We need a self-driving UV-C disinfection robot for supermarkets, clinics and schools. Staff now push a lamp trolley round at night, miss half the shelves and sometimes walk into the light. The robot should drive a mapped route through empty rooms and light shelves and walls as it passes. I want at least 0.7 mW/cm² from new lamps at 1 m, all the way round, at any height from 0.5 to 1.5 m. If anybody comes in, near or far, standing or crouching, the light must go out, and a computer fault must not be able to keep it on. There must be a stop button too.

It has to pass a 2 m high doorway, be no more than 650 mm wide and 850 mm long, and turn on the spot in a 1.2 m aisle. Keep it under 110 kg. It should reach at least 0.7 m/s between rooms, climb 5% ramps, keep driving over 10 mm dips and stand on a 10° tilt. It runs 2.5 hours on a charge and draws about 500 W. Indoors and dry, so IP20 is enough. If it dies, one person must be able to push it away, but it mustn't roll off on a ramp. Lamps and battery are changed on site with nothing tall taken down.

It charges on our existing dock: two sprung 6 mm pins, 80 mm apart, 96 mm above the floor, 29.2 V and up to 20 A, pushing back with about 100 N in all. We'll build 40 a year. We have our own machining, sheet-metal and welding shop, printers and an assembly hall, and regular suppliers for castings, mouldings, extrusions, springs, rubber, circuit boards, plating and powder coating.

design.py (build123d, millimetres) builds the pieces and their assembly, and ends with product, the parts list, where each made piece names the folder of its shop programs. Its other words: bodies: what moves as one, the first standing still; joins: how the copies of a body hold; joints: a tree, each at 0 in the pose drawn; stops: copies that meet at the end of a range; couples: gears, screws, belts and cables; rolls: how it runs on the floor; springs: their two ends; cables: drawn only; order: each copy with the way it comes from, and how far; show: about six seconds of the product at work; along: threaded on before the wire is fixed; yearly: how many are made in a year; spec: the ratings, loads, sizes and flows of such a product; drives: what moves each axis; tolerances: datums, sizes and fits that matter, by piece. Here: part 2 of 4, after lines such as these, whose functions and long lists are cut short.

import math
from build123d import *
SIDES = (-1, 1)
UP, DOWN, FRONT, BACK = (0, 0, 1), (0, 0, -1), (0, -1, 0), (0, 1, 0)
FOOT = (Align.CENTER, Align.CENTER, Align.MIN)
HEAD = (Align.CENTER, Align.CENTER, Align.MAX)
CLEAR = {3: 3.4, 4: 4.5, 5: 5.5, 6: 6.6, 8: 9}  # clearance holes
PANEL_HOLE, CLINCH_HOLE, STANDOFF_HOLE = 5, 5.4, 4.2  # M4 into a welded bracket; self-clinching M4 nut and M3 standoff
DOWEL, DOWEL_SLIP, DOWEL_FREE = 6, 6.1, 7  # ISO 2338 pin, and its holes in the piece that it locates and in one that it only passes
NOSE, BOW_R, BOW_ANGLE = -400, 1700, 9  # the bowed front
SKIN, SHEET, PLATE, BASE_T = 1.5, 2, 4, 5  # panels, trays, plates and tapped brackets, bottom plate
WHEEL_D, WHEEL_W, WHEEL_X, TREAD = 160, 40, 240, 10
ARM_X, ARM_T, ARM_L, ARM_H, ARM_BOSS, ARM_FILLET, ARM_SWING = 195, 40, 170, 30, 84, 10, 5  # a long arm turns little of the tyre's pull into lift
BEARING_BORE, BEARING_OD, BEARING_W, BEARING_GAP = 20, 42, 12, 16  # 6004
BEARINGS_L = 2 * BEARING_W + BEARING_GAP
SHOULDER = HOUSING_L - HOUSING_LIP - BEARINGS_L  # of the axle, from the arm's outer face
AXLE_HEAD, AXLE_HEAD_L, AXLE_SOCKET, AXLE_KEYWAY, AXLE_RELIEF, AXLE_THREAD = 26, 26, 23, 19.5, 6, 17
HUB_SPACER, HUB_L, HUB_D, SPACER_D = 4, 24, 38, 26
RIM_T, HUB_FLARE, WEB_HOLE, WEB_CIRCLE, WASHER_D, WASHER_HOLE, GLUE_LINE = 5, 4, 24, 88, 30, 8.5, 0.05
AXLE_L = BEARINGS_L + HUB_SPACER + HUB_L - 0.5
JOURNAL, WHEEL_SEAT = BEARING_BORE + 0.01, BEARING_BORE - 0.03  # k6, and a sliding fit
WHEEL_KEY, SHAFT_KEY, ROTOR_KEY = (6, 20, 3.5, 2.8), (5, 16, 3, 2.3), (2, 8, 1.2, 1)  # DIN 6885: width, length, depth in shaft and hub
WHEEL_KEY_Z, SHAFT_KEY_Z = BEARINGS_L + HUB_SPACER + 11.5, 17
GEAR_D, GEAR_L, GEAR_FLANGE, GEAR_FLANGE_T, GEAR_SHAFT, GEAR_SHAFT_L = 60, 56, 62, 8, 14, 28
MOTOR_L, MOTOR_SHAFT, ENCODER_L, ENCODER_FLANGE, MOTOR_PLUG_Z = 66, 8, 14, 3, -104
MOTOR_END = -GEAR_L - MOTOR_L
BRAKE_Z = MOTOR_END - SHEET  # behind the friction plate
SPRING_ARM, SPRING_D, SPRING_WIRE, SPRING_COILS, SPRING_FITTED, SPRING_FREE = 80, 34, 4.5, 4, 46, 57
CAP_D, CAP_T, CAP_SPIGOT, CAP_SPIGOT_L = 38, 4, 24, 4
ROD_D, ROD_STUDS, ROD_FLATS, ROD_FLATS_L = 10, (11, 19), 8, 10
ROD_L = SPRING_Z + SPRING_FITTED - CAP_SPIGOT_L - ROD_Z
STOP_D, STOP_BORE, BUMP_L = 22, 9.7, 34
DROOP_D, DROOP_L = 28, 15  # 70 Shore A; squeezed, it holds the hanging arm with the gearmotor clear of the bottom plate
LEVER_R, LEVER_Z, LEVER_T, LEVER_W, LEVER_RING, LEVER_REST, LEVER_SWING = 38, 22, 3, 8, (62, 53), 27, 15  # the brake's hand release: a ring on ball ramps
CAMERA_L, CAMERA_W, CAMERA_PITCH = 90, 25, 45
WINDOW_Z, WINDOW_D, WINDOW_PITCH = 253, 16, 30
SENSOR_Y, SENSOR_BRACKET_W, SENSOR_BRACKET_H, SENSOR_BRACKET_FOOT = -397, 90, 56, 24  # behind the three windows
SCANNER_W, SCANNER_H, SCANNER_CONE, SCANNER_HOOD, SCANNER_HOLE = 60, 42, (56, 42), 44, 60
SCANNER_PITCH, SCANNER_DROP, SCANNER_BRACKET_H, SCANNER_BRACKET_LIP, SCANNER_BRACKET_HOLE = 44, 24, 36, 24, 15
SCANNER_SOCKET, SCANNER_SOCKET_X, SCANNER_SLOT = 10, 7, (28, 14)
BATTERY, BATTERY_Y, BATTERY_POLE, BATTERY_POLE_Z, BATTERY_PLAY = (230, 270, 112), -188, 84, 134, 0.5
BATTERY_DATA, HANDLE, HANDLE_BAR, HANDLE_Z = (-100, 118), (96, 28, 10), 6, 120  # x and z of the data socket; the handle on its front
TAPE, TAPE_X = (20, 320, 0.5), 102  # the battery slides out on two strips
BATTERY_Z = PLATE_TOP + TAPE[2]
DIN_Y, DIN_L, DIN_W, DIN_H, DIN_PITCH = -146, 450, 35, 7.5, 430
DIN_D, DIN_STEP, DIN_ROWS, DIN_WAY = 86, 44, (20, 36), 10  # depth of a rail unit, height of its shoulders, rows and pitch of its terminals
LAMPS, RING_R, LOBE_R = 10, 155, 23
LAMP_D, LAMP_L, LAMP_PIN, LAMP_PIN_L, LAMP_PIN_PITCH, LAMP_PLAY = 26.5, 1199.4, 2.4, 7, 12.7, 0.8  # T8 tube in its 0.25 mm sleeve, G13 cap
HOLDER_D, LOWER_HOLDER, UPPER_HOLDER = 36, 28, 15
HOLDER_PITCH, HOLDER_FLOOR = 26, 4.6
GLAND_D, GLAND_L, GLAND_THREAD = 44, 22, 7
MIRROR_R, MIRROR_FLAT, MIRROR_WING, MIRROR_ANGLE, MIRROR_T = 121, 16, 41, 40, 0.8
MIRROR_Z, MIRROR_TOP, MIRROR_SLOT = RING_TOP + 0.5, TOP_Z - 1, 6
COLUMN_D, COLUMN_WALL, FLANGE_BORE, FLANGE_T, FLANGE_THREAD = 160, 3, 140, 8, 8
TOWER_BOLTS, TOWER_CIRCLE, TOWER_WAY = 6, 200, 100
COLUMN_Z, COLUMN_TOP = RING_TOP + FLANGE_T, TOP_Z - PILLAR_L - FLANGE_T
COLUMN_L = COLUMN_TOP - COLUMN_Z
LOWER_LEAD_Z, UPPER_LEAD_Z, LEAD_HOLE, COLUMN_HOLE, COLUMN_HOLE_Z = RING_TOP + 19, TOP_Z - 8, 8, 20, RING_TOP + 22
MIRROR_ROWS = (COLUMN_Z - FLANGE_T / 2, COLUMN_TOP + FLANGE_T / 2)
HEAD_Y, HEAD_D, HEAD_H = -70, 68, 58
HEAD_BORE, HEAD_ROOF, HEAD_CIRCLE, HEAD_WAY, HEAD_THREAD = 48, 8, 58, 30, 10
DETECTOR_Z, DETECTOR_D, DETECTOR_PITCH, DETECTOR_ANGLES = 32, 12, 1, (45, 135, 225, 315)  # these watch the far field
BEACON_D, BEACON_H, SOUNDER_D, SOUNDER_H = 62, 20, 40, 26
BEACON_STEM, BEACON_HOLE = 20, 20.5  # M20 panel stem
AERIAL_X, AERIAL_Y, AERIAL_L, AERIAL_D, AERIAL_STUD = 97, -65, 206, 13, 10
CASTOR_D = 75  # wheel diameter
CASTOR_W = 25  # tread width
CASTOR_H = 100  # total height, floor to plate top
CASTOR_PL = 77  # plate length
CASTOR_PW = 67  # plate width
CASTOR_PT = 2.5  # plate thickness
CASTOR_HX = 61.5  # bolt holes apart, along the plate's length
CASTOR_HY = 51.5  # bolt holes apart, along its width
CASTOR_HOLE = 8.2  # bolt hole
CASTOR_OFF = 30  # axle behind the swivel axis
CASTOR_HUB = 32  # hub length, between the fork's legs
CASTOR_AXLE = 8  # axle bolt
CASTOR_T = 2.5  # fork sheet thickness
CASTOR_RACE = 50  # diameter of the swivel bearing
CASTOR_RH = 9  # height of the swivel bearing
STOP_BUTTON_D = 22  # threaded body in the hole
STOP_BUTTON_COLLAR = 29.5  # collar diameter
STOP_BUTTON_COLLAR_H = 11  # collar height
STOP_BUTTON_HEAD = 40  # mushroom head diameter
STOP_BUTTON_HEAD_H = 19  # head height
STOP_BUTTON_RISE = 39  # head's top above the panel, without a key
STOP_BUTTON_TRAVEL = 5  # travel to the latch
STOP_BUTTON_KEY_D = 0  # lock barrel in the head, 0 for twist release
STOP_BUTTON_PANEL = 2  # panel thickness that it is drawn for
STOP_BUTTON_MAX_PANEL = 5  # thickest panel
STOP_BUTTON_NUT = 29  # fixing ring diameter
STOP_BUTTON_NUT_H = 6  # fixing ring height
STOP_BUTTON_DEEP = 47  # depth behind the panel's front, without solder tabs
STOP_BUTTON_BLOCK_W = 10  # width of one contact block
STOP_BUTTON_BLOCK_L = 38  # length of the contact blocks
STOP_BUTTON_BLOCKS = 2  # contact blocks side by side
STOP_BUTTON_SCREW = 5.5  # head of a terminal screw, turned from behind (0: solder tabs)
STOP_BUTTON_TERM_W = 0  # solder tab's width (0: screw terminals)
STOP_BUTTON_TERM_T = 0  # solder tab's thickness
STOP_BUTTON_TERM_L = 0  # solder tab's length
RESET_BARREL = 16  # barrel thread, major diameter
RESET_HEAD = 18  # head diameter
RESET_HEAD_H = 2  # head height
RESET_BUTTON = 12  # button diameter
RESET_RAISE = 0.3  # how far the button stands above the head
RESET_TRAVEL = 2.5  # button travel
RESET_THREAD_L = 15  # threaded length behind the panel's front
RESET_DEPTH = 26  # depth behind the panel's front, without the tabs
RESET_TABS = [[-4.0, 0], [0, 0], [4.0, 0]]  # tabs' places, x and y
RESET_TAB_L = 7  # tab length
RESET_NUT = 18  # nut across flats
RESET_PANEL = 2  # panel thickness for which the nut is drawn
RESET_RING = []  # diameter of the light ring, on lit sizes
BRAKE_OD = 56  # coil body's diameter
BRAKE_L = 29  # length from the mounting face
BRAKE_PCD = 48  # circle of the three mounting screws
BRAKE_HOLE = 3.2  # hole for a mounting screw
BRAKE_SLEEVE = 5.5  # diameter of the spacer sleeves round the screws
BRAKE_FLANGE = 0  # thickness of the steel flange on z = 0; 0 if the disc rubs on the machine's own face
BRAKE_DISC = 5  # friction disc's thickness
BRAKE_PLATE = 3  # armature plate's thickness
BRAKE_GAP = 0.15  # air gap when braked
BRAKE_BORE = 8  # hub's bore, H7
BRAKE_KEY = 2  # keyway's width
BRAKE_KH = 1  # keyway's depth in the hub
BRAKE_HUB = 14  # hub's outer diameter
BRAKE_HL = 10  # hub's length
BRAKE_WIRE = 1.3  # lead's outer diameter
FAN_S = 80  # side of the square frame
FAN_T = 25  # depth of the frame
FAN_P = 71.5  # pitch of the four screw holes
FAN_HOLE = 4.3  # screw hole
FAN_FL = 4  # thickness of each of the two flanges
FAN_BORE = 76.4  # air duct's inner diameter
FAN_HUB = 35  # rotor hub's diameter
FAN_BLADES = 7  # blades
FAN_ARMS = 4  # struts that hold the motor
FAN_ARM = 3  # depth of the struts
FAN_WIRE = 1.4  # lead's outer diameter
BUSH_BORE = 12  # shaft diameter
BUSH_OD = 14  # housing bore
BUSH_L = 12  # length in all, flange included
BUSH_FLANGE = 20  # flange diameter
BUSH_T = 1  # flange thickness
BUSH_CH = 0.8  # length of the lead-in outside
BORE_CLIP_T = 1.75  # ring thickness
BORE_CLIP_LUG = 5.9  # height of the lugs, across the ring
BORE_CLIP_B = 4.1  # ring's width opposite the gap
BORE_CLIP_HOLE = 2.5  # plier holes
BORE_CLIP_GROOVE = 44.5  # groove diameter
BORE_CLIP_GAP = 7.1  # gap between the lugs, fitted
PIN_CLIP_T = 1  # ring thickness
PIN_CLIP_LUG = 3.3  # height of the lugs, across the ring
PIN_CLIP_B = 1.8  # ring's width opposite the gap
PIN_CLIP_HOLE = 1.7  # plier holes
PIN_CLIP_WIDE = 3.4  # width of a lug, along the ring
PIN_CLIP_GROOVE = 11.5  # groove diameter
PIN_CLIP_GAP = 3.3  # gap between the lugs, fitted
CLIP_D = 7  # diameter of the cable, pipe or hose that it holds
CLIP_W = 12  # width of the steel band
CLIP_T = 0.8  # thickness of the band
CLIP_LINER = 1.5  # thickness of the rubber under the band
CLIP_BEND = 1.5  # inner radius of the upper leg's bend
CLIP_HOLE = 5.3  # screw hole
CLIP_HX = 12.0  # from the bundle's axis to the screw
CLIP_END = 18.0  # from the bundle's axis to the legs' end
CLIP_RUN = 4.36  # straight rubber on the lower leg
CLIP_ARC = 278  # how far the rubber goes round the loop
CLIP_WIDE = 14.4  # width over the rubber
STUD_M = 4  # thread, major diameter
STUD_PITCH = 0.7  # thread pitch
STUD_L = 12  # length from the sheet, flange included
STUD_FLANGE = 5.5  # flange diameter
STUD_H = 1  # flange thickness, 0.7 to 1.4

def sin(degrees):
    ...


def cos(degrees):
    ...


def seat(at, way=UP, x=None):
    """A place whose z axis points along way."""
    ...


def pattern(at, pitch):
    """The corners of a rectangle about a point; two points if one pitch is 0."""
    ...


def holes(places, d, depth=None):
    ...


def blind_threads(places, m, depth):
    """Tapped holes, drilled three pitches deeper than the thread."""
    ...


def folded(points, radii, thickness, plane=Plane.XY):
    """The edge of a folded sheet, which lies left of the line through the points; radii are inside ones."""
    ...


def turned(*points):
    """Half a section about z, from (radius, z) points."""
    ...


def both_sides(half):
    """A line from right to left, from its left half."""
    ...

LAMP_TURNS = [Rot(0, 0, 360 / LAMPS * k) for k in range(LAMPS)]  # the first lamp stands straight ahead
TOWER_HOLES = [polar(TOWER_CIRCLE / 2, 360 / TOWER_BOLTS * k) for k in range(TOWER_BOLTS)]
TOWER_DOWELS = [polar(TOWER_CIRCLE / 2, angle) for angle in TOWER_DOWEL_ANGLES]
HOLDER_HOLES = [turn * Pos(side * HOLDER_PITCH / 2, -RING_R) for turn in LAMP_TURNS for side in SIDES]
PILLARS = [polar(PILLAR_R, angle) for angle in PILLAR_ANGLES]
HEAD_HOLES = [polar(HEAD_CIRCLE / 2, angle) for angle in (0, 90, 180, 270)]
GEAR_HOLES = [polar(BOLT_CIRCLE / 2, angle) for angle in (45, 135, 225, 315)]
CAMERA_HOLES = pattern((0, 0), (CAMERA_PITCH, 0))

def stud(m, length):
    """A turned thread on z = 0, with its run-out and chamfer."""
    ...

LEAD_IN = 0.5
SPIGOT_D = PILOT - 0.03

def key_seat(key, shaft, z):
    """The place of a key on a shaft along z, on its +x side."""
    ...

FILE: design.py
def keyway(key, shaft, z):
    with BuildSketch(Plane(key_seat(key, shaft, z))) as slot:
        SlotOverall(key[1], key[0])
    return slot.sketch


def make_axle():
    head, back, c = AXLE_HEAD / 2, -AXLE_HEAD_L, LEAD_IN
    with BuildPart() as axle:
        revolve(turned((0, back + AXLE_SOCKET), (GEAR_SHAFT / 2, back + AXLE_SOCKET), (GEAR_SHAFT / 2, back + c), (GEAR_SHAFT / 2 + c, back), (head - c, back), (head, back + c),
                       (head, 0), (JOURNAL / 2, 0), (JOURNAL / 2, BEARINGS_L), (WHEEL_SEAT / 2, BEARINGS_L), (WHEEL_SEAT / 2, AXLE_L - 1), (WHEEL_SEAT / 2 - 1, AXLE_L), (0, AXLE_L)), Axis.Z)
        with Locations((0, 0, back)):  # keyway for the gearbox shaft
            Box(GEAR_SHAFT / 2 + SHAFT_KEY[3], SHAFT_KEY[0], AXLE_KEYWAY, align=(Align.MIN, Align.CENTER, Align.MIN), mode=Mode.SUBTRACT)
        holes([seat((head, 0, back + AXLE_KEYWAY), (1, 0, 0))], AXLE_RELIEF, head)  # run-out for the slotting tool
        extrude(keyway(WHEEL_KEY, BEARING_BORE, WHEEL_KEY_Z), WHEEL_KEY[0], mode=Mode.SUBTRACT)
        blind_threads([(0, 0, AXLE_L)], 8, AXLE_THREAD)
    return axle.part


def sleeve(outer, bore, length):
    with BuildPart() as ring:
        Cylinder(outer / 2, length, align=FOOT)
        Hole(bore / 2)
    return ring.part


SPACER_BORE = BEARING_BORE + 0.2


def make_bearing_spacer():
    return sleeve(SPACER_D, SPACER_BORE, BEARING_GAP)


def make_hub_spacer():
    return sleeve(SPACER_D, SPACER_BORE, HUB_SPACER)


RIM_D = WHEEL_D - 2 * TREAD
RIM_INNER = WHEEL_X - WHEEL_W / 2 - (ARM_X + ARM_T / 2 + SHOULDER + BEARINGS_L + HUB_SPACER)  # from the hub's inner face
RIM_OUTER = RIM_INNER + WHEEL_W
WEB_HOLES = [polar(WEB_CIRCLE / 2, angle) for angle in range(0, 360, 60)]


def make_drive_wheel():
    """Dished, so that the tread stands over the outer bearing; z = 0 is the hub's inner face."""
    bore, rim, hub, c = BEARING_BORE / 2, RIM_D / 2, HUB_D / 2, LEAD_IN
    with BuildPart() as wheel:
        revolve(turned((bore, c), (bore + c, 0), (rim - RIM_T, 0), (rim - RIM_T, RIM_INNER), (rim - c, RIM_INNER), (rim, RIM_INNER + c), (rim, RIM_OUTER),
                       (hub + HUB_FLARE, RIM_OUTER), (hub, HUB_L), (bore, HUB_L)), Axis.Z)
        Box(bore + WHEEL_KEY[3], WHEEL_KEY[0], HUB_L, align=(Align.MIN, Align.CENTER, Align.MIN), mode=Mode.SUBTRACT)
        holes(WEB_HOLES, WEB_HOLE)
    return wheel.part


def make_wheel_washer():
    """Thick enough to clamp hub, spacers and inner rings without dishing."""
    return sleeve(WASHER_D, WASHER_HOLE, BASE_T)


BRAKE_HOLES = [polar(BRAKE_PCD / 2, angle) for angle in (90, 210, 330)]


def make_friction_plate():
    """The brake's disc rubs on this, not on the motor's aluminium."""
    with BuildPart() as plate:
        add(sleeve(BRAKE_OD, BRAKE_HUB + 2, SHEET))
        holes(BRAKE_HOLES, CLEAR[3])
    return plate.part


ROD_FLATS_Z = ROD_L - 20


def make_spring_rod():
    with BuildPart() as rod:
        Cylinder(ROD_D / 2, ROD_L, align=FOOT)
        for place, length in zip((seat((0, 0, 0), DOWN), seat((0, 0, ROD_L))), ROD_STUDS):
            with Locations(place):
                add(stud(8, length))
        with Locations(*[(side * (ROD_FLATS + ROD_D) / 2, 0, ROD_FLATS_Z) for side in SIDES]):  # spanner flats
            Box(ROD_D, ROD_D, ROD_FLATS_L, mode=Mode.SUBTRACT)
    return rod.part


CAP_HOLE = 8.2


def make_spring_cap():
    with BuildPart() as cap:
        Cylinder(CAP_D / 2, CAP_T, align=FOOT)
        Cylinder(CAP_SPIGOT / 2, CAP_SPIGOT_L, align=HEAD)
        chamfer(cap.edges().sort_by(Axis.Z)[0], 1)
        Hole(CAP_HOLE / 2)
    return cap.part


def make_spring():
    """The room that the coil takes, as fitted."""
    return sleeve(SPRING_D, SPRING_D - 2 * SPRING_WIRE, SPRING_FITTED)


def make_bump_stop():
    return sleeve(STOP_D, STOP_BORE, BUMP_L)


def make_droop_stop():
    return sleeve(DROOP_D, STOP_BORE, DROOP_L)


# ======== Tower

def star_plate():
    """A disc with a lobe for each lamp holder."""
    with BuildPart() as plate:
        with BuildSketch():
            Circle(RING_R)
            with PolarLocations(RING_R, LAMPS, 90):
                Circle(LOBE_R)
        extrude(amount=PLATE)
        holes(HOLDER_HOLES, 3)
    return plate.part


def make_holder_ring():
    with BuildPart() as ring:
        add(star_plate())
        holes([(0, 0)], TOWER_WAY)
        holes(TOWER_HOLES, CLEAR[8])
        holes(TOWER_DOWELS, DOWEL_SLIP)
    return ring.part


def make_top_plate():
    with BuildPart() as plate:
        add(star_plate())
        holes(PILLARS, CLEAR[6])
        holes([(0, HEAD_Y)], HEAD_WAY)
        holes([(x, y + HEAD_Y) for x, y in HEAD_HOLES], CLEAR[4])
        holes(pattern((0, AERIAL_Y), (2 * AERIAL_X, 0)), AERIAL_STUD + 0.5)
    return plate.part


COLUMN_HOLE_ANGLES = [360 / LAMPS * (k + 0.5) for k in range(0, LAMPS, 2)]  # one for each pair of lamps
COLUMN_HOLES = [Rot(0, 0, angle) * seat((0, -COLUMN_D / 2, COLUMN_HOLE_Z - COLUMN_Z), FRONT) for angle in COLUMN_HOLE_ANGLES]


def make_column():
    with BuildPart() as column:
        add(sleeve(COLUMN_D, COLUMN_D - 2 * COLUMN_WALL, COLUMN_L))
        holes(COLUMN_HOLES, COLUMN_HOLE, 3 * COLUMN_WALL)
    return column.part


def flange():
    """A flat for each reflector; the column stands on its face."""
    with BuildPart() as plate:
        with BuildSketch():
            RegularPolygon(MIRROR_R, LAMPS, major_radius=False)
        extrude(amount=FLANGE_T)
        holes([(0, 0)], FLANGE_BORE)
        blind_threads([turn * seat((0, -MIRROR_R, FLANGE_T / 2), FRONT) for turn in LAMP_TURNS], 3, FLANGE_THREAD)
    return plate.part


def make_foot_flange():
    with BuildPart() as plate:
        add(flange())
        holes(TOWER_HOLES, CLEAR[8])
        holes(TOWER_DOWELS, DOWEL_SLIP)
    return plate.part


def make_head_flange():
    with BuildPart() as plate:
        add(flange())
        holes(PILLARS, 6)
    return plate.part


def make_reflector():
    tip = (MIRROR_FLAT + MIRROR_WING * cos(MIRROR_ANGLE), -MIRROR_WING * sin(MIRROR_ANGLE))
    with BuildPart() as reflector:
        extrude(folded(both_sides([(MIRROR_FLAT, 0), tip])[::-1], [2 * MIRROR_T] * 2, MIRROR_T), MIRROR_TOP - MIRROR_Z, dir=UP)
        holes([seat((0, 0, MIRROR_ROWS[0] - MIRROR_Z), FRONT)], CLEAR[3])
        with BuildSketch(Plane.XZ):  # takes up the length of the welded column
            with Locations((0, MIRROR_ROWS[1] - MIRROR_Z)):
                SlotOverall(MIRROR_SLOT, CLEAR[3], rotation=90)
        extrude(amount=MIRROR_T, mode=Mode.SUBTRACT)
        holes([seat((0, 0, z - MIRROR_Z), FRONT) for z in (LOWER_LEAD_Z, UPPER_LEAD_Z)], LEAD_HOLE)
    return reflector.part


DETECTOR_SEATS = [seat((*polar(HEAD_D / 2, angle), DETECTOR_Z), (*polar(1, angle), 0)) for angle in DETECTOR_ANGLES]


def make_detector_housing():
    with BuildPart() as housing:
        Cylinder(HEAD_D / 2, HEAD_H, align=FOOT)
        chamfer(housing.edges().sort_by(Axis.Z)[-1], 1)
        Cylinder(HEAD_BORE / 2, HEAD_H - HEAD_ROOF, align=FOOT, mode=Mode.SUBTRACT)
        Hole(BEACON_HOLE / 2)
        holes(DETECTOR_SEATS, DETECTOR_D, HEAD_D / 4)
        blind_threads([seat((x, y, 0), DOWN) for x, y in HEAD_HOLES], 4, HEAD_THREAD)
    return housing.part


# ======== Catalogue units

def make_castor_plate():
    with BuildPart() as plate:
        with Locations((0, 0, -CASTOR_PT / 2)):
            Box(CASTOR_PL, CASTOR_PW, CASTOR_PT)
        fillet(plate.edges().filter_by(Axis.Z), 2.5 * CASTOR_PT)
        with GridLocations(CASTOR_HX, CASTOR_HY, 2, 2):
            Hole(CASTOR_HOLE / 2)
        with Locations((0, 0, -CASTOR_PT)):  # upper ball race
            Cone(0.36 * CASTOR_RACE, 0.46 * CASTOR_RACE, 0.45 * CASTOR_RH, rotation=(180, 0, 0), align=(Align.CENTER, Align.CENTER, Align.MIN))
        floor = CASTOR_PT + CASTOR_RH + CASTOR_T
        with Locations((0, 0, -floor / 2 - 0.2)):  # king pin, riveted under the fork
            Cylinder(CASTOR_AXLE / 2 + 1, floor + 0.4 - CASTOR_PT)
        with Locations((0, 0, -floor - 0.2)):
            Cone(0.8 * CASTOR_AXLE + 1, 0.6 * CASTOR_AXLE, 0.3 * CASTOR_AXLE, rotation=(180, 0, 0), align=(Align.CENTER, Align.CENTER, Align.MIN))
        Cylinder(0.8 * CASTOR_AXLE, CASTOR_PT, mode=Mode.SUBTRACT)  # the pin's head lies sunk in the plate
    return plate.part


def make_castor_fork():
    top, axle = -CASTOR_PT - CASTOR_RH, CASTOR_D / 2 - CASTOR_H
    with BuildPart() as fork:
        with BuildSketch(Plane.YZ):  # bent sheet: a crown and two legs
            with Locations((0, top - CASTOR_H)):
                RectangleRounded(CASTOR_HUB + 2 * CASTOR_T, 2 * CASTOR_H, 2.5 * CASTOR_T)
                RectangleRounded(CASTOR_HUB, 2 * CASTOR_H - 2 * CASTOR_T, 1.5 * CASTOR_T, mode=Mode.SUBTRACT)
        extrude(amount=2 * CASTOR_D, both=True)
        with BuildSketch(Plane.XZ):  # outline from the side
            with Locations((-CASTOR_OFF, axle)):
                Circle(1.3 * CASTOR_AXLE)
            with Locations((0, top - CASTOR_RH / 2)):
                Rectangle(CASTOR_RACE, CASTOR_RH)
            make_hull()
        extrude(amount=CASTOR_D, both=True, mode=Mode.INTERSECT)
        with Locations((0, 0, top)):  # lower ball race
            Cone(CASTOR_RACE / 2, 0.46 * CASTOR_RACE, 0.5 * CASTOR_RH, align=(Align.CENTER, Align.CENTER, Align.MIN))
        with Locations((0, 0, top)):
            Cylinder(CASTOR_AXLE / 2 + 1.1, 3 * CASTOR_RH, mode=Mode.SUBTRACT)
        with Locations(Location((-CASTOR_OFF, 0, axle), (90, 0, 0))):
            Cylinder(CASTOR_AXLE / 2, CASTOR_HUB + 2 * CASTOR_T + 1.6 * CASTOR_AXLE)
        for side in (-1, 1):  # bolt head and nut
            with BuildSketch(Plane((-CASTOR_OFF, side * (CASTOR_HUB / 2 + CASTOR_T), axle), (1, 0, 0), (0, side, 0))):
                RegularPolygon(0.8 * CASTOR_AXLE, 6, major_radius=False)
            extrude(amount=0.65 * CASTOR_AXLE)
    return fork.part


def make_castor_wheel():
    with BuildPart() as wheel:
        with Locations(Location((-CASTOR_OFF, 0, CASTOR_D / 2 - CASTOR_H), (90, 0, 0))):
            Cylinder(CASTOR_D / 2, CASTOR_W)
        fillet(wheel.edges().filter_by(GeomType.CIRCLE), 0.16 * CASTOR_W)
        for side in (-1, 1):
            with Locations(Location((-CASTOR_OFF, side * CASTOR_W / 2, CASTOR_D / 2 - CASTOR_H), (90, 0, 0))):
                Cylinder(0.38 * CASTOR_D, 0.06 * CASTOR_W, mode=Mode.SUBTRACT)  # the rim lies in from the tread
                Cylinder(0.33 * CASTOR_D, 0.6 * CASTOR_W, mode=Mode.SUBTRACT)
        with Locations(Location((-CASTOR_OFF, 0, CASTOR_D / 2 - CASTOR_H), (90, 0, 0))):
            Cylinder(0.9 * CASTOR_AXLE + 2, CASTOR_HUB - 0.4)
            Cylinder(CASTOR_AXLE / 2 + 0.1, 2 * CASTOR_HUB, mode=Mode.SUBTRACT)
    return wheel.part


def make_stop_button_body():
    with BuildPart() as body:
        Cylinder(STOP_BUTTON_COLLAR / 2, STOP_BUTTON_COLLAR_H, align=(Align.CENTER, Align.CENTER, Align.MIN))
        fillet(body.edges().group_by(Axis.Z)[-1], 1.2)
        Cylinder(STOP_BUTTON_D / 2, STOP_BUTTON_MAX_PANEL + STOP_BUTTON_NUT_H + 2, rotation=(180, 0, 0), align=(Align.CENTER, Align.CENTER, Align.MIN))
        with Locations((0, 0, STOP_BUTTON_COLLAR_H)):
            Cylinder(0.41 * STOP_BUTTON_D + 0.15, 2 * STOP_BUTTON_TRAVEL + 2, mode=Mode.SUBTRACT)  # the head's stem slides here
    return body.part


def make_stop_button_head():
    with BuildPart() as head:
        with Locations((0, 0, STOP_BUTTON_RISE - STOP_BUTTON_HEAD_H / 2)):
            Cylinder(STOP_BUTTON_HEAD / 2, STOP_BUTTON_HEAD_H)
        fillet(head.edges().group_by(Axis.Z)[-1], 0.5 * STOP_BUTTON_HEAD_H)
        fillet(head.edges().group_by(Axis.Z)[0], 1.5)
        with Locations((0, 0, STOP_BUTTON_COLLAR_H - 0.8)):
            Cylinder(0.41 * STOP_BUTTON_D, STOP_BUTTON_RISE - STOP_BUTTON_COLLAR_H - 2, align=(Align.CENTER, Align.CENTER, Align.MIN))
        if STOP_BUTTON_KEY_D:
            with Locations((0, 0, STOP_BUTTON_RISE - 1)):
                Cylinder(STOP_BUTTON_KEY_D / 2, 5, align=(Align.CENTER, Align.CENTER, Align.MIN))
            with Locations((0, 0, STOP_BUTTON_RISE + 4)):
                Box(2, 0.55 * STOP_BUTTON_KEY_D, 6, mode=Mode.SUBTRACT)  # keyway
        else:
            with BuildSketch(Plane.XY.offset(STOP_BUTTON_RISE)):  # arrows that show the way to turn
                for a in (0, 120, 240):
                    SlotArc(CenterArc((0, 0), 0.19 * STOP_BUTTON_HEAD, a, 60), 0.035 * STOP_BUTTON_HEAD)
                    with Locations(Location((0.19 * STOP_BUTTON_HEAD * math.cos(math.radians(a)), 0.19 * STOP_BUTTON_HEAD * math.sin(math.radians(a)), 0), (0, 0, a + 30))):
                        RegularPolygon(0.07 * STOP_BUTTON_HEAD, 3)
            extrude(amount=-0.7, mode=Mode.SUBTRACT)
    return head.part


def make_stop_button_nut():
    with BuildPart() as nut:
        with Locations((0, 0, -STOP_BUTTON_PANEL - STOP_BUTTON_NUT_H / 2)):
            Cylinder(STOP_BUTTON_NUT / 2, STOP_BUTTON_NUT_H)
            with PolarLocations(STOP_BUTTON_NUT / 2, 12):
                Cylinder(0.05 * STOP_BUTTON_NUT, STOP_BUTTON_NUT_H, mode=Mode.SUBTRACT)
            Cylinder(STOP_BUTTON_D / 2, STOP_BUTTON_NUT_H, mode=Mode.SUBTRACT)
    return nut.part


def make_stop_button_contacts():
    top = -STOP_BUTTON_MAX_PANEL - STOP_BUTTON_NUT_H - 2
    with BuildPart() as contacts:
        with Locations((0, 0, top - 3)):
            Box(STOP_BUTTON_COLLAR, STOP_BUTTON_COLLAR, 6)  # coupling on the body's end
        fillet(contacts.edges().filter_by(Axis.Z), 2)
        with Locations((0, 0, (top - 6 - STOP_BUTTON_DEEP) / 2)):
            with GridLocations(STOP_BUTTON_BLOCK_W, 0, STOP_BUTTON_BLOCKS, 1):
                Box(STOP_BUTTON_BLOCK_W - 0.3, STOP_BUTTON_BLOCK_L, STOP_BUTTON_DEEP + top - 6)
        if STOP_BUTTON_SCREW:
            with GridLocations(STOP_BUTTON_BLOCK_W, STOP_BUTTON_BLOCK_L, STOP_BUTTON_BLOCKS, 2):
                with Locations((0, 0, 8 - STOP_BUTTON_DEEP)):
                    Box(4.5, 12, 4.5, mode=Mode.SUBTRACT)  # the wire goes in at the block's end
            with GridLocations(STOP_BUTTON_BLOCK_W, STOP_BUTTON_BLOCK_L - 10, STOP_BUTTON_BLOCKS, 2):
                with Locations((0, 0, -STOP_BUTTON_DEEP)):
                    Cylinder(STOP_BUTTON_SCREW / 2 + 0.5, 6, mode=Mode.SUBTRACT)
                with Locations((0, 0, 2.2 - STOP_BUTTON_DEEP)):
                    Cylinder(STOP_BUTTON_SCREW / 2, 2.4)  # terminal screw, sunk
                with Locations((0, 0, 1 - STOP_BUTTON_DEEP)):
                    Box(STOP_BUTTON_SCREW, 1, 1.6, mode=Mode.SUBTRACT)
        else:
            with Locations((0, 0, -STOP_BUTTON_DEEP - STOP_BUTTON_TERM_L / 2)):
                with GridLocations(STOP_BUTTON_BLOCK_W, STOP_BUTTON_BLOCK_L - 1.6 * STOP_BUTTON_TERM_W, STOP_BUTTON_BLOCKS, 2):
                    Box(STOP_BUTTON_TERM_W, STOP_BUTTON_TERM_T, STOP_BUTTON_TERM_L)
    return contacts.part


def make_reset_body():
    with BuildPart() as body:
        with Locations((0, 0, RESET_HEAD_H / 2)):
            Cylinder(RESET_HEAD / 2, RESET_HEAD_H)
        chamfer(body.edges().sort_by(Axis.Z)[-1], 0.8)
        with Locations((0, 0, -RESET_THREAD_L / 2)):
            Cylinder(RESET_BARREL / 2, RESET_THREAD_L)
        with Locations((0, 0, -RESET_DEPTH / 2)):
            Cylinder(RESET_BARREL / 2 - 1, RESET_DEPTH)  # plastic switch block
        with Locations(*[(x, y, -RESET_DEPTH - RESET_TAB_L / 2) for x, y in RESET_TABS]):
            Box(0.5, 2.2 if RESET_BARREL < 14 else 2.8, RESET_TAB_L)
        with Locations(*[Location((x, y, -RESET_DEPTH - RESET_TAB_L + 2), (0, 90, 0)) for x, y in RESET_TABS]):
            Cylinder(0.6, 1, mode=Mode.SUBTRACT)
        for ring in RESET_RING:  # light ring round the button
            with Locations((0, 0, RESET_HEAD_H)):
                Cylinder(ring / 2, 0.5, mode=Mode.SUBTRACT)
        with Locations((0, 0, RESET_HEAD_H - 2.6 - RESET_TRAVEL)):
            Cylinder(RESET_BUTTON / 2 + 0.1, 9, align=(Align.CENTER, Align.CENTER, Align.MIN), mode=Mode.SUBTRACT)
    return body.part


def make_reset_button():
    with BuildPart() as button:
        with Locations((0, 0, RESET_HEAD_H - 2.5)):
            Cylinder(RESET_BUTTON / 2, 2.5 + RESET_RAISE, align=(Align.CENTER, Align.CENTER, Align.MIN))
        fillet(button.edges().sort_by(Axis.Z)[-1], 0.25)
    return button.part


def make_reset_nut():
    with BuildPart() as nut:
        with BuildSketch(Plane.XY.offset(-RESET_PANEL)):
            RegularPolygon(RESET_NUT / 2, 6, major_radius=False)
            Circle(RESET_BARREL / 2 + 0.04, mode=Mode.SUBTRACT)
        extrude(amount=-3)
    return nut.part


def brake_helper(d, low, high):
    """Upright round bars where the three screws pass."""
    with BuildPart() as bars:
        with Locations(*[(BRAKE_PCD / 2 * math.cos(math.radians(a)), BRAKE_PCD / 2 * math.sin(math.radians(a)), (low + high) / 2) for a in (90, 210, 330)]):
            Cylinder(d / 2, high - low)
    return bars.part


ANCHOR_T = 4


def make_brake_body():
    low = BRAKE_FLANGE + BRAKE_DISC + BRAKE_PLATE + BRAKE_GAP
    with BuildPart() as body:
        with Locations((0, 0, (low + BRAKE_L) / 2)):
            Cylinder(BRAKE_OD / 2, BRAKE_L - low)
        chamfer(body.edges().group_by(Axis.Z)[-1], 0.01 * BRAKE_OD)
        with Locations((0, 0, BRAKE_L)):
            Cylinder(BRAKE_PCD * 0.36, 1.6, mode=Mode.SUBTRACT)  # shallow recess on the back
        add(brake_helper(BRAKE_SLEEVE, 0, low + 1))
        if BRAKE_FLANGE:
            with Locations((0, 0, BRAKE_FLANGE / 2)):
                Cylinder(BRAKE_OD / 2, BRAKE_FLANGE)
        with Locations((0, 0, BRAKE_L / 2)):
            Cylinder(BRAKE_HUB / 2 + 0.5, BRAKE_L, mode=Mode.SUBTRACT)
        add(brake_helper(BRAKE_HOLE, 0, BRAKE_L), mode=Mode.SUBTRACT)
        with Locations((0, -BRAKE_OD / 2, low + 0.3 * (BRAKE_L - low))):
            Box(2 * BRAKE_WIRE + 1, 6, BRAKE_WIRE + 1, mode=Mode.SUBTRACT)  # where the leads come out
        with Locations((0, -BRAKE_OD / 2 + 2, LEVER_Z)):  # the release cable's sheath ends on this lug
            Box(ANCHOR_T, LEVER_R + LEVER_W / 2 - BRAKE_OD / 2 + 2, 3 * LEVER_T, align=(Align.CENTER, Align.MAX, Align.CENTER))
        holes([seat((0, -LEVER_R, LEVER_Z), (1, 0, 0))], 2, ANCHOR_T)
        with BuildSketch(Plane.XY.offset(LEVER_Z)):  # the lever's groove
            Circle(LEVER_RING[0] / 2 + 0.2)
            Circle(LEVER_RING[1] / 2 - 0.1, mode=Mode.SUBTRACT)
        extrude(amount=LEVER_T / 2 + 0.1, both=True, mode=Mode.SUBTRACT)
    return body.part


def make_brake_lever():
    """Turned by its cable, it draws the armature off the disc; the brake's springs turn it back. The ramps are not drawn"""
    with BuildPart() as lever:
        with BuildSketch():
            Circle(LEVER_RING[0] / 2)
            with Locations((0, -LEVER_R / 2)):
                SlotCenterToCenter(LEVER_R, LEVER_W, rotation=90)
            Circle(LEVER_RING[1] / 2, mode=Mode.SUBTRACT)
        extrude(amount=LEVER_T / 2, both=True)
        holes([(0, -LEVER_R)], 3)  # for the cable's nipple
    return lever.part


def make_brake_plate():
    low = BRAKE_FLANGE + BRAKE_DISC
    with BuildPart() as plate:
        with Locations((0, 0, low + BRAKE_PLATE / 2)):
            Cylinder(BRAKE_OD / 2 - 0.5, BRAKE_PLATE)
            Cylinder(BRAKE_HUB / 2 + 0.5, BRAKE_PLATE, mode=Mode.SUBTRACT)
        add(brake_helper(BRAKE_SLEEVE + 0.4, low, low + BRAKE_PLATE), mode=Mode.SUBTRACT)  # it slides on the sleeves
    return plate.part


def make_brake_rotor():
    with BuildPart() as rotor:
        with Locations((0, 0, BRAKE_FLANGE + BRAKE_DISC / 2)):
            Cylinder((BRAKE_PCD - BRAKE_SLEEVE) / 2 - 1, BRAKE_DISC)
        with Locations((0, 0, BRAKE_FLANGE + BRAKE_HL / 2)):
            Cylinder(BRAKE_HUB / 2, BRAKE_HL)
            Cylinder(BRAKE_BORE / 2, BRAKE_HL, mode=Mode.SUBTRACT)
            Box(BRAKE_KEY, BRAKE_BORE / 2 + BRAKE_KH, BRAKE_HL, align=(Align.CENTER, Align.MIN, Align.CENTER), mode=Mode.SUBTRACT)
    return rotor.part


def make_fan_frame():
    with BuildPart() as frame:
        with BuildSketch(Plane.XY, Plane.XY.offset(FAN_T - FAN_FL)):
            RectangleRounded(FAN_S, FAN_S, (FAN_S - FAN_P) * 0.42)
        extrude(amount=FAN_FL)
        with Locations((0, 0, FAN_T / 2)):
            Cylinder(FAN_S / 2 - 0.2, FAN_T)
            Cylinder(FAN_BORE / 2, FAN_T, mode=Mode.SUBTRACT)
        with Locations((0, 0, FAN_ARM / 2)):
            Cylinder(FAN_HUB / 2, FAN_ARM)  # motor's base, with the circuit board inside
        reach = (FAN_BORE + 1 - FAN_HUB) / 2 + 1
        for k in range(FAN_ARMS):
            with Locations(Location((0, 0, 0), (0, 0, 360 / FAN_ARMS * k - 90)) * Location((FAN_HUB / 2 - 1 + reach / 2, 0, FAN_ARM / 2))):
                Box(reach, 2 * FAN_WIRE + 1.4, FAN_ARM)
        with Locations(*[(x, y, FAN_T / 2) for x in (-FAN_P / 2, FAN_P / 2) for y in (-FAN_P / 2, FAN_P / 2)]):
            Cylinder(FAN_HOLE / 2, FAN_T, mode=Mode.SUBTRACT)
        with Locations((0, -FAN_HUB / 2 + 1 - FAN_S / 2, FAN_WIRE / 2)):
            Box(2 * FAN_WIRE + 0.1, FAN_S, FAN_WIRE + 0.1, mode=Mode.SUBTRACT)  # the leads' channel, out through the flange
    return frame.part


def make_fan_rotor():
    low, high = FAN_ARM + 0.4, FAN_T - 0.5
    tall, tip = high - low - 0.8, FAN_BORE / 2 - 0.012 * FAN_S - 0.1
    with BuildPart() as blade:
        for r, lean in ((FAN_HUB / 2 - 0.6, 48), (tip + 2, 28)):
            c, s = math.cos(math.radians(lean)), math.sin(math.radians(lean))
            half = tall / s / 2 * 0.94
            with BuildSketch(Plane((r, 0, (low + high) / 2), (0, c, s), (1, 0, 0))):
                with BuildLine():
                    ThreePointArc((-half, 0), (0, half * 0.14 + 0.5 + FAN_S / 150), (half, 0))
                    ThreePointArc((half, 0), (0, half * 0.14), (-half, 0))
                make_face()
        loft()
        with Locations((0, 0, (low + high) / 2)):
            Cylinder(tip, high - low, mode=Mode.INTERSECT)
    with BuildPart() as rotor:
        with Locations((0, 0, (low + high) / 2)):
            Cylinder(FAN_HUB / 2, high - low)
        fillet(rotor.edges().group_by(Axis.Z)[-1], FAN_HUB * 0.04)
        for k in range(FAN_BLADES):
            add(blade.part.rotate(Axis.Z, 360 / FAN_BLADES * k))
    return rotor.part


def make_bush_bush():
    with BuildPart() as bush:
        with Locations((0, 0, BUSH_T - BUSH_L)):
            Cylinder(BUSH_OD / 2, BUSH_L, align=(Align.CENTER, Align.CENTER, Align.MIN))
        chamfer(bush.edges().filter_by(GeomType.CIRCLE).sort_by(Axis.Z)[0], BUSH_CH, BUSH_CH * math.tan(math.radians(30)), reference=bush.faces().filter_by(GeomType.CYLINDER)[0])
        Cylinder(BUSH_FLANGE / 2, BUSH_T, align=(Align.CENTER, Align.CENTER, Align.MIN))
        Cylinder(BUSH_BORE / 2, 3 * BUSH_L, mode=Mode.SUBTRACT)
        rims = bush.edges().filter_by(GeomType.CIRCLE)
        chamfer(rims.group_by(Axis.Z)[-1].sort_by(SortBy.RADIUS)[0], 0.3 * BUSH_T)
        fillet(rims.group_by(Axis.Z)[-1].sort_by(SortBy.RADIUS)[-1], 0.2 * BUSH_T)
    return bush.part

def make_bore_clip_ring():
    outer = BORE_CLIP_GROOVE / 2  # it presses on the groove's floor
    reach, across = outer - BORE_CLIP_LUG + BORE_CLIP_HOLE, BORE_CLIP_GAP / 2 + BORE_CLIP_HOLE  # a plier hole from the middle of the ring, and of the gap
    turn = math.asin(across / reach)
    with BuildPart() as ring:
        with BuildSketch() as flat:
            Circle(outer + BORE_CLIP_B)
            with Locations((0, -0.2 * BORE_CLIP_B)):
                Circle(outer - 0.8 * BORE_CLIP_B, mode=Mode.SUBTRACT)  # off centre: the ring thins towards its lugs
            with Locations(Location((0, 0, 0), (0, 0, math.degrees(turn)))):
                with Locations((-BORE_CLIP_GAP / 4, -outer)):
                    Rectangle(2 * BORE_CLIP_HOLE + BORE_CLIP_GAP / 2, 2 * BORE_CLIP_LUG)
            mirror(about=Plane.YZ)
            Circle(outer, mode=Mode.INTERSECT)
            Rectangle(BORE_CLIP_GAP, 2 * outer, align=(Align.CENTER, Align.MAX), mode=Mode.SUBTRACT)
            fillet(flat.vertices(), 0.2 * BORE_CLIP_B)
            with Locations(*[(side * across, -reach * math.cos(turn)) for side in (-1, 1)]):
                Circle(BORE_CLIP_HOLE / 2, mode=Mode.SUBTRACT)  # for the pliers
        extrude(amount=BORE_CLIP_T)
    return ring.part


def make_pin_clip_ring():
    inner = PIN_CLIP_GROOVE / 2  # it sits on the groove's floor
    across = PIN_CLIP_GAP / 2 + PIN_CLIP_WIDE / 2  # from the middle to a plier hole
    with BuildPart() as ring:
        with BuildSketch() as flat:
            with Locations((0, 0.2 * PIN_CLIP_B)):
                Circle(inner + 0.8 * PIN_CLIP_B)  # off centre: the ring thins towards its lugs
            with Locations((-across, -0.6 * inner), (across, -0.6 * inner)):
                Rectangle(PIN_CLIP_WIDE, inner + PIN_CLIP_LUG, align=(Align.CENTER, Align.MAX))
            Circle(inner + PIN_CLIP_LUG, mode=Mode.INTERSECT)
            Circle(inner, mode=Mode.SUBTRACT)
            Rectangle(PIN_CLIP_GAP, inner + 2 * PIN_CLIP_LUG, align=(Align.CENTER, Align.MAX), mode=Mode.SUBTRACT)
            fillet(flat.vertices(), 0.15 * PIN_CLIP_B)
            down = math.sqrt((inner + PIN_CLIP_LUG - PIN_CLIP_HOLE) ** 2 - across**2)
            with Locations((-across, -down), (across, -down)):
                Circle(PIN_CLIP_HOLE / 2, mode=Mode.SUBTRACT)  # for the pliers
        extrude(amount=PIN_CLIP_T)
    return ring.part


def make_clip_band():
    r, b = CLIP_D / 2 + CLIP_LINER + CLIP_T / 2, CLIP_BEND + CLIP_T / 2  # to the middle of the band: the loop, the upper leg's bend
    zl, zu = r + CLIP_T / 2, 1.5 * CLIP_T + 0.2
    fall = math.asin((zl - zu - b) / (r + b))
    xb = (r + b) * math.cos(fall)
    deg = math.degrees(fall)
    with BuildPart() as band:
        with BuildLine(Plane.XZ) as path:
            Line((CLIP_END, CLIP_T / 2), (0, CLIP_T / 2))
            CenterArc((0, zl), r, -90, -270 - deg)
            CenterArc((xb, zu + b), b, 180 - deg, 90 + deg)
            Line((xb, zu), (CLIP_END, zu))
        with BuildSketch(Plane(origin=(CLIP_END, 0, CLIP_T / 2), x_dir=(0, 1, 0), z_dir=(-1, 0, 0))):
            Rectangle(CLIP_W, CLIP_T)
        sweep(path=path.line)
        with Locations((CLIP_HX, 0)):
            Cylinder(CLIP_HOLE / 2, 10, mode=Mode.SUBTRACT)
        fillet(band.edges().filter_by(Axis.Z).group_by(Axis.X)[-1], 0.4 * CLIP_W)  # the legs' rounded ends
    return band.part


def make_clip_liner():
    r = CLIP_D / 2 + CLIP_LINER  # the band's inside
    zl = r + CLIP_T
    with BuildPart() as liner:
        with BuildSketch(Plane.YZ) as channel:  # a channel that grips the band's edges
            with Locations((0, (CLIP_T + CLIP_LINER - 0.8) / 2)):
                Rectangle(CLIP_WIDE, CLIP_T + CLIP_LINER + 0.8)
            with Locations((0, CLIP_T / 2)):
                Rectangle(CLIP_W + 0.1, CLIP_T + 0.1, mode=Mode.SUBTRACT)
            with Locations((0, -0.5)):
                Rectangle(CLIP_W - 4, 1.2, mode=Mode.SUBTRACT)
        extrude(amount=CLIP_RUN)
        revolve(channel.sketch, axis=Axis((0, 0, zl), (0, 1, 0)), revolution_arc=CLIP_ARC)
        split(bisect_by=Plane.XY)  # the screw presses the lips flat on the face below
    return liner.part


def make_weld_stud():
    up = (Align.CENTER, Align.CENTER, Align.MIN)
    with BuildPart() as stud:
        Cylinder(STUD_FLANGE / 2, STUD_H, align=up)
        chamfer(stud.edges().group_by(Axis.Z)[-1], 0.25 * STUD_H)
        Cylinder(STUD_M / 2 - 0.33 * STUD_PITCH, 2, align=up)  # plain neck, where the rolled thread runs out
        with Locations((0, 0, 2)):
            Cylinder(STUD_M / 2, STUD_L - 2, align=up)  # the thread, at its major diameter
        chamfer(stud.edges().group_by(Axis.Z)[-1], 0.6 * STUD_PITCH)
    return stud.part


# ======== Standard parts

BUTTON_HEADS = {3: (5.7, 1.65, 2), 4: (7.6, 2.2, 2.5), 5: (9.5, 2.75, 3), 6: (10.5, 3.3, 4), 8: (14, 4.4, 5)}  # ISO 7380: head, height, key
GROMMET_LIP = 1.6
CAP_HEADS = {3: (5.5, 3, 2.5), 5: (8.5, 5, 4), 8: (13, 8, 6)}  # ISO 4762


def key_socket(z, key, depth):
    with BuildSketch(Plane.XY.offset(z)) as hexagon_key:
        RegularPolygon(key / 2, 6, major_radius=False)
    extrude(hexagon_key.sketch, -depth, mode=Mode.SUBTRACT)


def make_button_screw(m, length):
    d, h, key = BUTTON_HEADS[m]
    with BuildPart() as screw:
        revolve(turned((0, -length), (m / 2 - 0.4, -length), (m / 2, 0.4 - length), (m / 2, 0), (d / 2, 0), (d / 2, 0.2 * h), (0.39 * d, 0.66 * h), (0.62 * key, h), (0, h)), Axis.Z)
        key_socket(h, key, 0.6 * h)
    return screw.part


def make_cap_screw(m, length):
    d, h, key = CAP_HEADS[m]
    with BuildPart() as screw:
        revolve(turned((0, -length), (m / 2 - 0.4, -length), (m / 2, 0.4 - length), (m / 2, 0), (d / 2, 0), (d / 2, 0.9 * h), (0.45 * d, h), (0, h)), Axis.Z)
        key_socket(h, key, 0.55 * h)
    return screw.part


def make_deck_screw():
    with BuildPart() as screw:  # ISO 10642 M4x8
        revolve(turned((0, -8), (1.6, -8), (2, -7.6), (2, -2.48), (4.48, 0), (0, 0)), Axis.Z)
        key_socket(0, 2.5, 1.5)
    return screw.part


def make_nut(m, flats, height, collar=0):
    with BuildPart() as nut:
        with BuildSketch():
            RegularPolygon(flats / 2, 6, major_radius=False)
        extrude(amount=height)
        if collar:
            with Locations((0, 0, height)):
                Cone(0.47 * flats, 0.4 * flats, collar, align=FOOT)
        Hole(m / 2)
    return nut.part


def make_standoff(m, flats, length, stud_length, depth):
    with BuildPart() as standoff:
        with BuildSketch():
            RegularPolygon(flats / 2, 6, major_radius=False, rotation=90)
        extrude(amount=length)
        Cylinder(m / 2, stud_length, align=HEAD)
        holes([(0, 0, length)], m, depth)
    return standoff.part


def make_clinch_nut():
    with BuildPart() as nut:  # M4
        Cylinder(7.9 / 2, 2, align=FOOT)
        Cylinder(CLINCH_HOLE / 2, 0.9, align=HEAD)
        Hole(4 / 2)
    return nut.part


def make_pin(d, length, both=True):
    """A dowel, or a clinched stud with one plain end."""
    with BuildPart() as pin:
        Cylinder(d / 2, length, align=FOOT)
        chamfer(pin.edges().filter_by(GeomType.CIRCLE).sort_by(Axis.Z)[0 if both else 1:], 0.6)
    return pin.part


def make_key(key):
    with BuildPart() as bar:
        with BuildSketch():
            SlotOverall(key[1], key[0])
        extrude(amount=key[0])
    return bar.part


def make_grommet(hole, bore, panel):
    """z = 0 is the panel's outer face."""
    with BuildPart() as grommet:
        with Locations((0, 0, GROMMET_LIP / 2), (0, 0, -panel - GROMMET_LIP / 2)):
            Cylinder(hole / 2 + 2, GROMMET_LIP)
        fillet(grommet.edges().filter_by(GeomType.CIRCLE), 0.6)
        Cylinder(hole / 2, panel, align=HEAD)
        Hole(bore / 2)
    return grommet.part


def make_inner_ring():
    return sleeve(27, BEARING_BORE, BEARING_W)


def make_outer_ring():
    with BuildPart() as ring:
        add(sleeve(BEARING_OD, 27.2, BEARING_W))
        chamfer(ring.edges().filter_by(GeomType.CIRCLE).group_by(SortBy.RADIUS)[-1], 0.6)
        with Locations((0, 0, 0), (0, 0, BEARING_W)):  # the seals lie in from the faces
            Cylinder(17.8, 0.6, mode=Mode.SUBTRACT)
    return ring.part


# ======== Bought drive parts; z = 0 is the gearbox's face

def make_tread():
    with BuildPart() as tread:
        Cylinder(WHEEL_D / 2, WHEEL_W)
        fillet(tread.edges().filter_by(GeomType.CIRCLE), 5)
        Hole(RIM_D / 2 + GLUE_LINE)
    return tread.part


def make_gearbox_housing():
    with BuildPart() as housing:
        with BuildSketch():
            RectangleRounded(GEAR_FLANGE, GEAR_FLANGE, 6)
        extrude(amount=-GEAR_FLANGE_T)
        Cylinder(GEAR_D / 2, GEAR_L, align=HEAD)
        Cylinder(SPIGOT_D / 2, 3, align=FOOT)
        holes(GEAR_HOLES, CLEAR[5], GEAR_FLANGE_T)
        holes([(0, 0, -GEAR_L / 2 - 2)], 46, GEAR_L / 2 - 6)  # inside the ring gear
        Hole(17.1 / 2)
    return housing.part


def make_gearbox_output():
    with BuildPart() as output:
        revolve(turned((0, -28), (22, -28), (22, -8.1), (8.5, -8.1), (8.5, 4), (GEAR_SHAFT / 2, 4), (GEAR_SHAFT / 2, GEAR_SHAFT_L - 0.5), (GEAR_SHAFT / 2 - 0.5, GEAR_SHAFT_L), (0, GEAR_SHAFT_L)), Axis.Z)
        extrude(keyway(SHAFT_KEY, GEAR_SHAFT, SHAFT_KEY_Z), SHAFT_KEY[0], mode=Mode.SUBTRACT)
    return output.part


MOTOR_PLUG, ENCODER_PLUG, ENCODER_PLUG_Z = GEAR_D / 2 + 8, 26, 8  # how far the sockets stand out


def make_motor_stator():
    """z = 0 is the rear face, the gearbox lies toward -z, and the socket looks to -y."""
    with BuildPart() as motor:
        Cylinder(GEAR_D / 2, MOTOR_L, align=HEAD)
        with Locations((0, -MOTOR_PLUG / 2, MOTOR_END - MOTOR_PLUG_Z)):
            Box(16, MOTOR_PLUG, 20)
        holes([(0, 0, -MOTOR_L / 2)], 31, MOTOR_L / 2 - 11)  # the stator's bore
        Hole(MOTOR_SHAFT / 2 + 0.05)
        holes(BRAKE_HOLES, 3, 10)
    return motor.part


ROTOR_KEY_Z = BRAKE_Z - BRAKE_HL / 2


def make_motor_rotor():
    r, tail = MOTOR_SHAFT / 2, BRAKE_Z - BRAKE_L - ENCODER_L + 3
    with BuildPart() as rotor:
        revolve(turned((0, tail), (r, tail), (r, MOTOR_END + 11.1), (15, MOTOR_END + 11.1), (15, -GEAR_L - 11.1), (r, -GEAR_L - 11.1), (r, -50), (6, -50), (6, -28.5), (0, -28.5)), Axis.Z)  # magnets, then the sun pinion
        extrude(keyway(ROTOR_KEY, MOTOR_SHAFT, ROTOR_KEY_Z), ROTOR_KEY[0], mode=Mode.SUBTRACT)
    return rotor.part


def make_encoder_housing():
    with BuildPart() as housing:
        Cylinder(BRAKE_OD / 2, ENCODER_FLANGE, align=FOOT)
        Cylinder(19, ENCODER_L, align=FOOT)
        with Locations((0, -ENCODER_PLUG / 2, ENCODER_PLUG_Z)):
            Box(14, ENCODER_PLUG, 8)
        holes([(0, 0, ENCODER_L / 2)], 32, ENCODER_L / 2 - 2)
        holes([(0, 0, 0)], MOTOR_SHAFT + 2, 3)
        holes(BRAKE_HOLES, CLEAR[3])
    return housing.part


def make_encoder_disc():
    with BuildPart() as disc:
        revolve(turned((MOTOR_SHAFT / 2, 3), (7, 3), (7, 8), (15, 8), (15, 9), (7, 9), (7, 11), (MOTOR_SHAFT / 2, 11)), Axis.Z)
    return disc.part


# ======== Bought sensors

def make_camera_body():
    """z = 0 is the back; the socket lies between its two screws"""
    with BuildPart() as body:
        with BuildSketch():
            SlotOverall(CAMERA_L, CAMERA_W)
        extrude(amount=CAMERA_W)
        fillet(body.faces().sort_by(Axis.Z)[0].edges(), 3)
        with BuildSketch(Plane.XY.offset(CAMERA_W)):
            SlotOverall(CAMERA_L - 7, CAMERA_W - 7)
        extrude(amount=-1.5, mode=Mode.SUBTRACT)
        holes(CAMERA_HOLES, 3, 4)
        Box(9, 4, 4, mode=Mode.SUBTRACT)
    return body.part


def make_camera_window():
    with BuildPart() as window:
        with BuildSketch(Plane.XY.offset(CAMERA_W - 1.5)):
            SlotOverall(CAMERA_L - 7, CAMERA_W - 7)
        extrude(amount=1.2)
        holes([(k * WINDOW_PITCH, 0, CAMERA_W) for k in (-1, 0, 1)], 9, 0.7)
    return window.part


SCANNER_TOP = 2  # of its body, under the slot floor


def make_scanner_body():
    """z = 0 is the underside of the slot floor; the back looks to +y."""
    back = seat((0, SCANNER_W / 2, -SCANNER_DROP), BACK, (1, 0, 0))
    with BuildPart() as body:
        with BuildSketch(Plane.XY.offset(-SCANNER_TOP)) as section:
            Rectangle(SCANNER_W, SCANNER_W)
            fillet(section.vertices().group_by(Axis.Y)[0], 22)
            fillet(section.vertices().group_by(Axis.Y)[-1], 3)
        extrude(amount=-SCANNER_H)
        holes([back * Pos(side * SCANNER_PITCH / 2, 0) for side in SIDES], 3, 6)
        holes([back * Pos(side * SCANNER_SOCKET_X, 0) for side in SIDES], SCANNER_SOCKET, 2)  # Ethernet; supply and safe outputs
    return body.part


def make_scanner_window():
    with BuildPart() as hood:
        with Locations((0, 0, -SCANNER_TOP)):
            Cone(SCANNER_CONE[0] / 2, SCANNER_CONE[1] / 2, SCANNER_HOOD + SCANNER_TOP, align=FOOT)
        fillet(hood.edges().sort_by(Axis.Z)[-1], 3)
    return hood.part


DETECTOR_L, DETECTOR_BEZEL, DETECTOR_LENS, SONAR_L, NOSE_GAP = 14, 14, 6, 30, SENSOR_Y - NOSE


def make_person_detector():
    with BuildPart() as detector:
        Cylinder(DETECTOR_D / 2, DETECTOR_L, align=HEAD)
        Cylinder(DETECTOR_BEZEL / 2, 1, align=FOOT)  # tightens against what it is screwed into
        Cylinder(DETECTOR_D / 2 - 1, DETECTOR_LENS, align=FOOT)  # the dome stands proud of the panels
        fillet(detector.edges().sort_by(Axis.Z)[-1], 4)
    return detector.part


def make_range_sensor():
    with BuildPart() as sensor:
        Cylinder(DETECTOR_D / 2, SONAR_L, align=HEAD)
        Cylinder(DETECTOR_BEZEL / 2, NOSE_GAP, align=FOOT)  # flush with the nose cover
        holes([(0, 0, NOSE_GAP)], DETECTOR_D - 2, 0.5)
    return sensor.part


BEACON_STEM_L, BEACON_NUT_AF, BEACON_NUT_H, SOUNDER_SPIGOT = 15, 26, 5, (32, 8)
SOUNDER_THREAD = (SOUNDER_SPIGOT[0], BEACON_H, BEACON_H - SOUNDER_SPIGOT[1])  # the sounder screws into the lens


def make_beacon_lens():
    with BuildPart() as lens:
        Cylinder(BEACON_D / 2, BEACON_H, align=FOOT)
        fillet(lens.edges().sort_by(Axis.Z)[-1], 4)
        Cylinder(BEACON_STEM / 2, BEACON_STEM_L, align=HEAD)
        holes([(0, 0, BEACON_H)], *SOUNDER_SPIGOT)
    return lens.part


def make_beacon_sounder():
    with BuildPart() as sounder:
        with Locations((0, 0, BEACON_H)):
            Cylinder(SOUNDER_D / 2, SOUNDER_H, align=FOOT)
            fillet(sounder.edges().sort_by(Axis.Z)[-1], 4)
            Cylinder(SOUNDER_SPIGOT[0] / 2, SOUNDER_SPIGOT[1], align=HEAD)
        holes([(*polar(9, angle), BEACON_H + SOUNDER_H) for angle in range(0, 360, 60)], 3, 2)
    return sounder.part


AERIAL_STUD_L = 12


def make_aerial():
    r, stem = AERIAL_D / 2, AERIAL_STUD / 2
    with BuildPart() as aerial:
        revolve(turned((0, -AERIAL_STUD_L), (stem, -AERIAL_STUD_L), (stem, 0), (r + 1, 0), (r + 1, 4), (r, 5), (r, 62), (r - 1.5, 70), (r - 3.5, AERIAL_L), (0, AERIAL_L)), Axis.Z)
        fillet(aerial.edges().filter_by(GeomType.CIRCLE).sort_by(Axis.Z)[-1], 2)
    return aerial.part


# ======== Bought lamps

def make_lamp():
    with BuildPart() as lamp:
        Cylinder(LAMP_D / 2, LAMP_L, align=FOOT)
        with Locations(*[(side * LAMP_PIN_PITCH / 2, 0, z) for z in (0, LAMP_L) for side in SIDES]):
            Cylinder(LAMP_PIN / 2, 2 * LAMP_PIN_L)
    return lamp.part


def make_lamp_holder(height):
    """G13: the pins slide in along the slot from -y, and a quarter turn takes them into the contacts."""
    way = LAMP_PIN + 0.4
    with BuildPart() as holder:
        Cylinder(HOLDER_D / 2, height, align=FOOT)
        with BuildSketch(Plane.XY.offset(height)):
            Circle((LAMP_PIN_PITCH + way) / 2)
            Circle((LAMP_PIN_PITCH - way) / 2, mode=Mode.SUBTRACT)
            with Locations((0, LAMP_PIN_PITCH / 2)):
                Rectangle(way, HOLDER_D, align=(Align.CENTER, Align.MAX))
        extrude(amount=-LAMP_PIN_L - 1, mode=Mode.SUBTRACT)
        with Locations(*[(side * HOLDER_PITCH / 2, 0, height) for side in SIDES]):
            CounterBoreHole(CLEAR[3] / 2, 3, height - HOLDER_FLOOR)
    return holder.part


def make_sealing_ring():
    """z = 0 is the holder's face."""
    r, low, high = GLAND_D / 2, -GLAND_THREAD, GLAND_L - GLAND_THREAD
    with BuildPart() as ring:
        revolve(turned((HOLDER_D / 2, low), (r - 1.5, low), (r - 1.5, 2), (r, 3), (r, 6), (r - 1, 7), (r - 1, 10), (r, 11), (r, high - 2), (r - 2, high),
                       (LAMP_D / 2, high), (LAMP_D / 2, 0), (HOLDER_D / 2, 0)), Axis.Z)
    return ring.part


# ======== Bought electrics

TAB_T, TERMINAL, POLE_L = 2, 8, 8  # a unit's flanges, the height of its sockets, the length of the battery's


def make_battery():
    with BuildPart() as battery:
        Box(*BATTERY, align=FOOT)
        fillet(battery.edges(), 3)
        with Locations(*[(side * BATTERY_POLE, -(BATTERY[1] + POLE_L) / 2, BATTERY_POLE_Z - BATTERY_Z) for side in SIDES]):
            Box(20, POLE_L, 12)
        with Locations((BATTERY_DATA[0], -(BATTERY[1] + POLE_L) / 2, BATTERY_DATA[1] - BATTERY_Z)):
            Box(12, POLE_L, 8)
        with BuildSketch(Plane.XY.offset(HANDLE_Z - BATTERY_Z)):
            with Locations((0, -BATTERY[1] / 2)):
                RectangleRounded(HANDLE[0], 2 * HANDLE[1], 2 * HANDLE_BAR)
                RectangleRounded(HANDLE[0] - 2 * HANDLE_BAR, 2 * (HANDLE[1] - HANDLE_BAR), HANDLE_BAR, mode=Mode.SUBTRACT)
        extrude(amount=HANDLE[2] / 2, both=True)
    return battery.part


def make_slide_tape():
    with BuildPart() as tape:
        Box(*TAPE, align=(Align.CENTER, Align.MAX, Align.MIN))
    return tape.part


def make_unit(unit, sockets=(), fins=0):
    """A case on a flange, with sockets on top at (x, y) and cooling fins."""
    _, size, pitch = unit
    with BuildPart() as case:
        Box(*size, align=FOOT)
        chamfer(case.edges().group_by(Axis.Z)[-1], 1.5)
        if fins:
            with Locations((0, 0, size[2])):
                with GridLocations(7, 0, fins, 1):
                    Box(4, size[1] - 44, 16, mode=Mode.SUBTRACT)
        Box(max(size[0], pitch[0] + 14), max(size[1], pitch[1] + 14), TAB_T, align=FOOT)
        with Locations(*[(x, y, size[2] - 2) for x, y in sockets]):
            Box(12, 10, TERMINAL + 2, align=FOOT)
        holes(pattern((0, 0), pitch), CLEAR[4])
    return case.part


FUSE_SOCKETS = [(0, -20), (0, 20)]
DRIVER_SOCKETS = {"right motor": (-55, 34), "left motor": (55, 34), "battery bus": (-55, -34), "right encoder": (-35, -34), "torque off": (-17, -34),
                  "supply": (0, -34), "bus": (17, -34), "left encoder": (35, -34)}
COMPUTER_SOCKETS = {**{name: (16 * k - 56, 45) for k, name in enumerate(("port", "rear scan", "front scan", "right camera", "left camera", "right aerial", "left aerial", "supply"))},
                    **{name: (16 * k + 8, -45) for k, name in enumerate(("relay", "right range", "left range", "bus"))}}
INVERTER_SOCKETS = {"supply": (105, -38), "remote": (85, -38), "earth": (65, -38), "output": (-105, -38)}
BALLAST_SOCKETS = [(-116, 0), (-102, 0), (-68, -7), (-68, 7), (-84, -7), (-84, 7)]  # 230 V with earth, in and out; then both ends of two lamps


def make_din_rail():
    y = DIN_W / 2
    with BuildPart() as rail:  # EN 60715, 35 x 7.5
        extrude(folded(both_sides([(y - 4, 0), (y - 4, DIN_H - 1), (y, DIN_H - 1)]), [0.5] * 4, 1, Plane.YZ), DIN_L / 2, both=True)
        holes(pattern((0, 0), (DIN_PITCH, 0)), CLEAR[4])
    return rail.part


def make_rail_unit(unit):
    """z = 0 is the top of the rail; two hooks snap under its lips."""
    _, width, height = unit
    y = DIN_W / 2
    half = [(0, 0), (y, 0), (y, -1), (y - 0.6, -1), (y + 0.4, -4), (y + 1.6, -4), (y + 1.6, 0), (DIN_D / 2, 0), (DIN_D / 2, DIN_STEP), (23, DIN_STEP), (23, height), (0, height)]
    with BuildPart() as case:
        with BuildSketch(Plane.YZ):
            with BuildLine():
                Polyline(*half[1:-1], *[(-u, v) for u, v in reversed(half[1:-1])], close=True)
            make_face()
        extrude(amount=width / 2, both=True)
        ways = int(width // DIN_WAY)
        holes([seat((DIN_WAY * (k - (ways - 1) / 2), side * DIN_D / 2, z), BACK) for k in range(ways) for side in SIDES for z in DIN_ROWS], 8, 2)
    return case.part


FAN_HOLES = pattern((0, 0), (FAN_P, FAN_P))
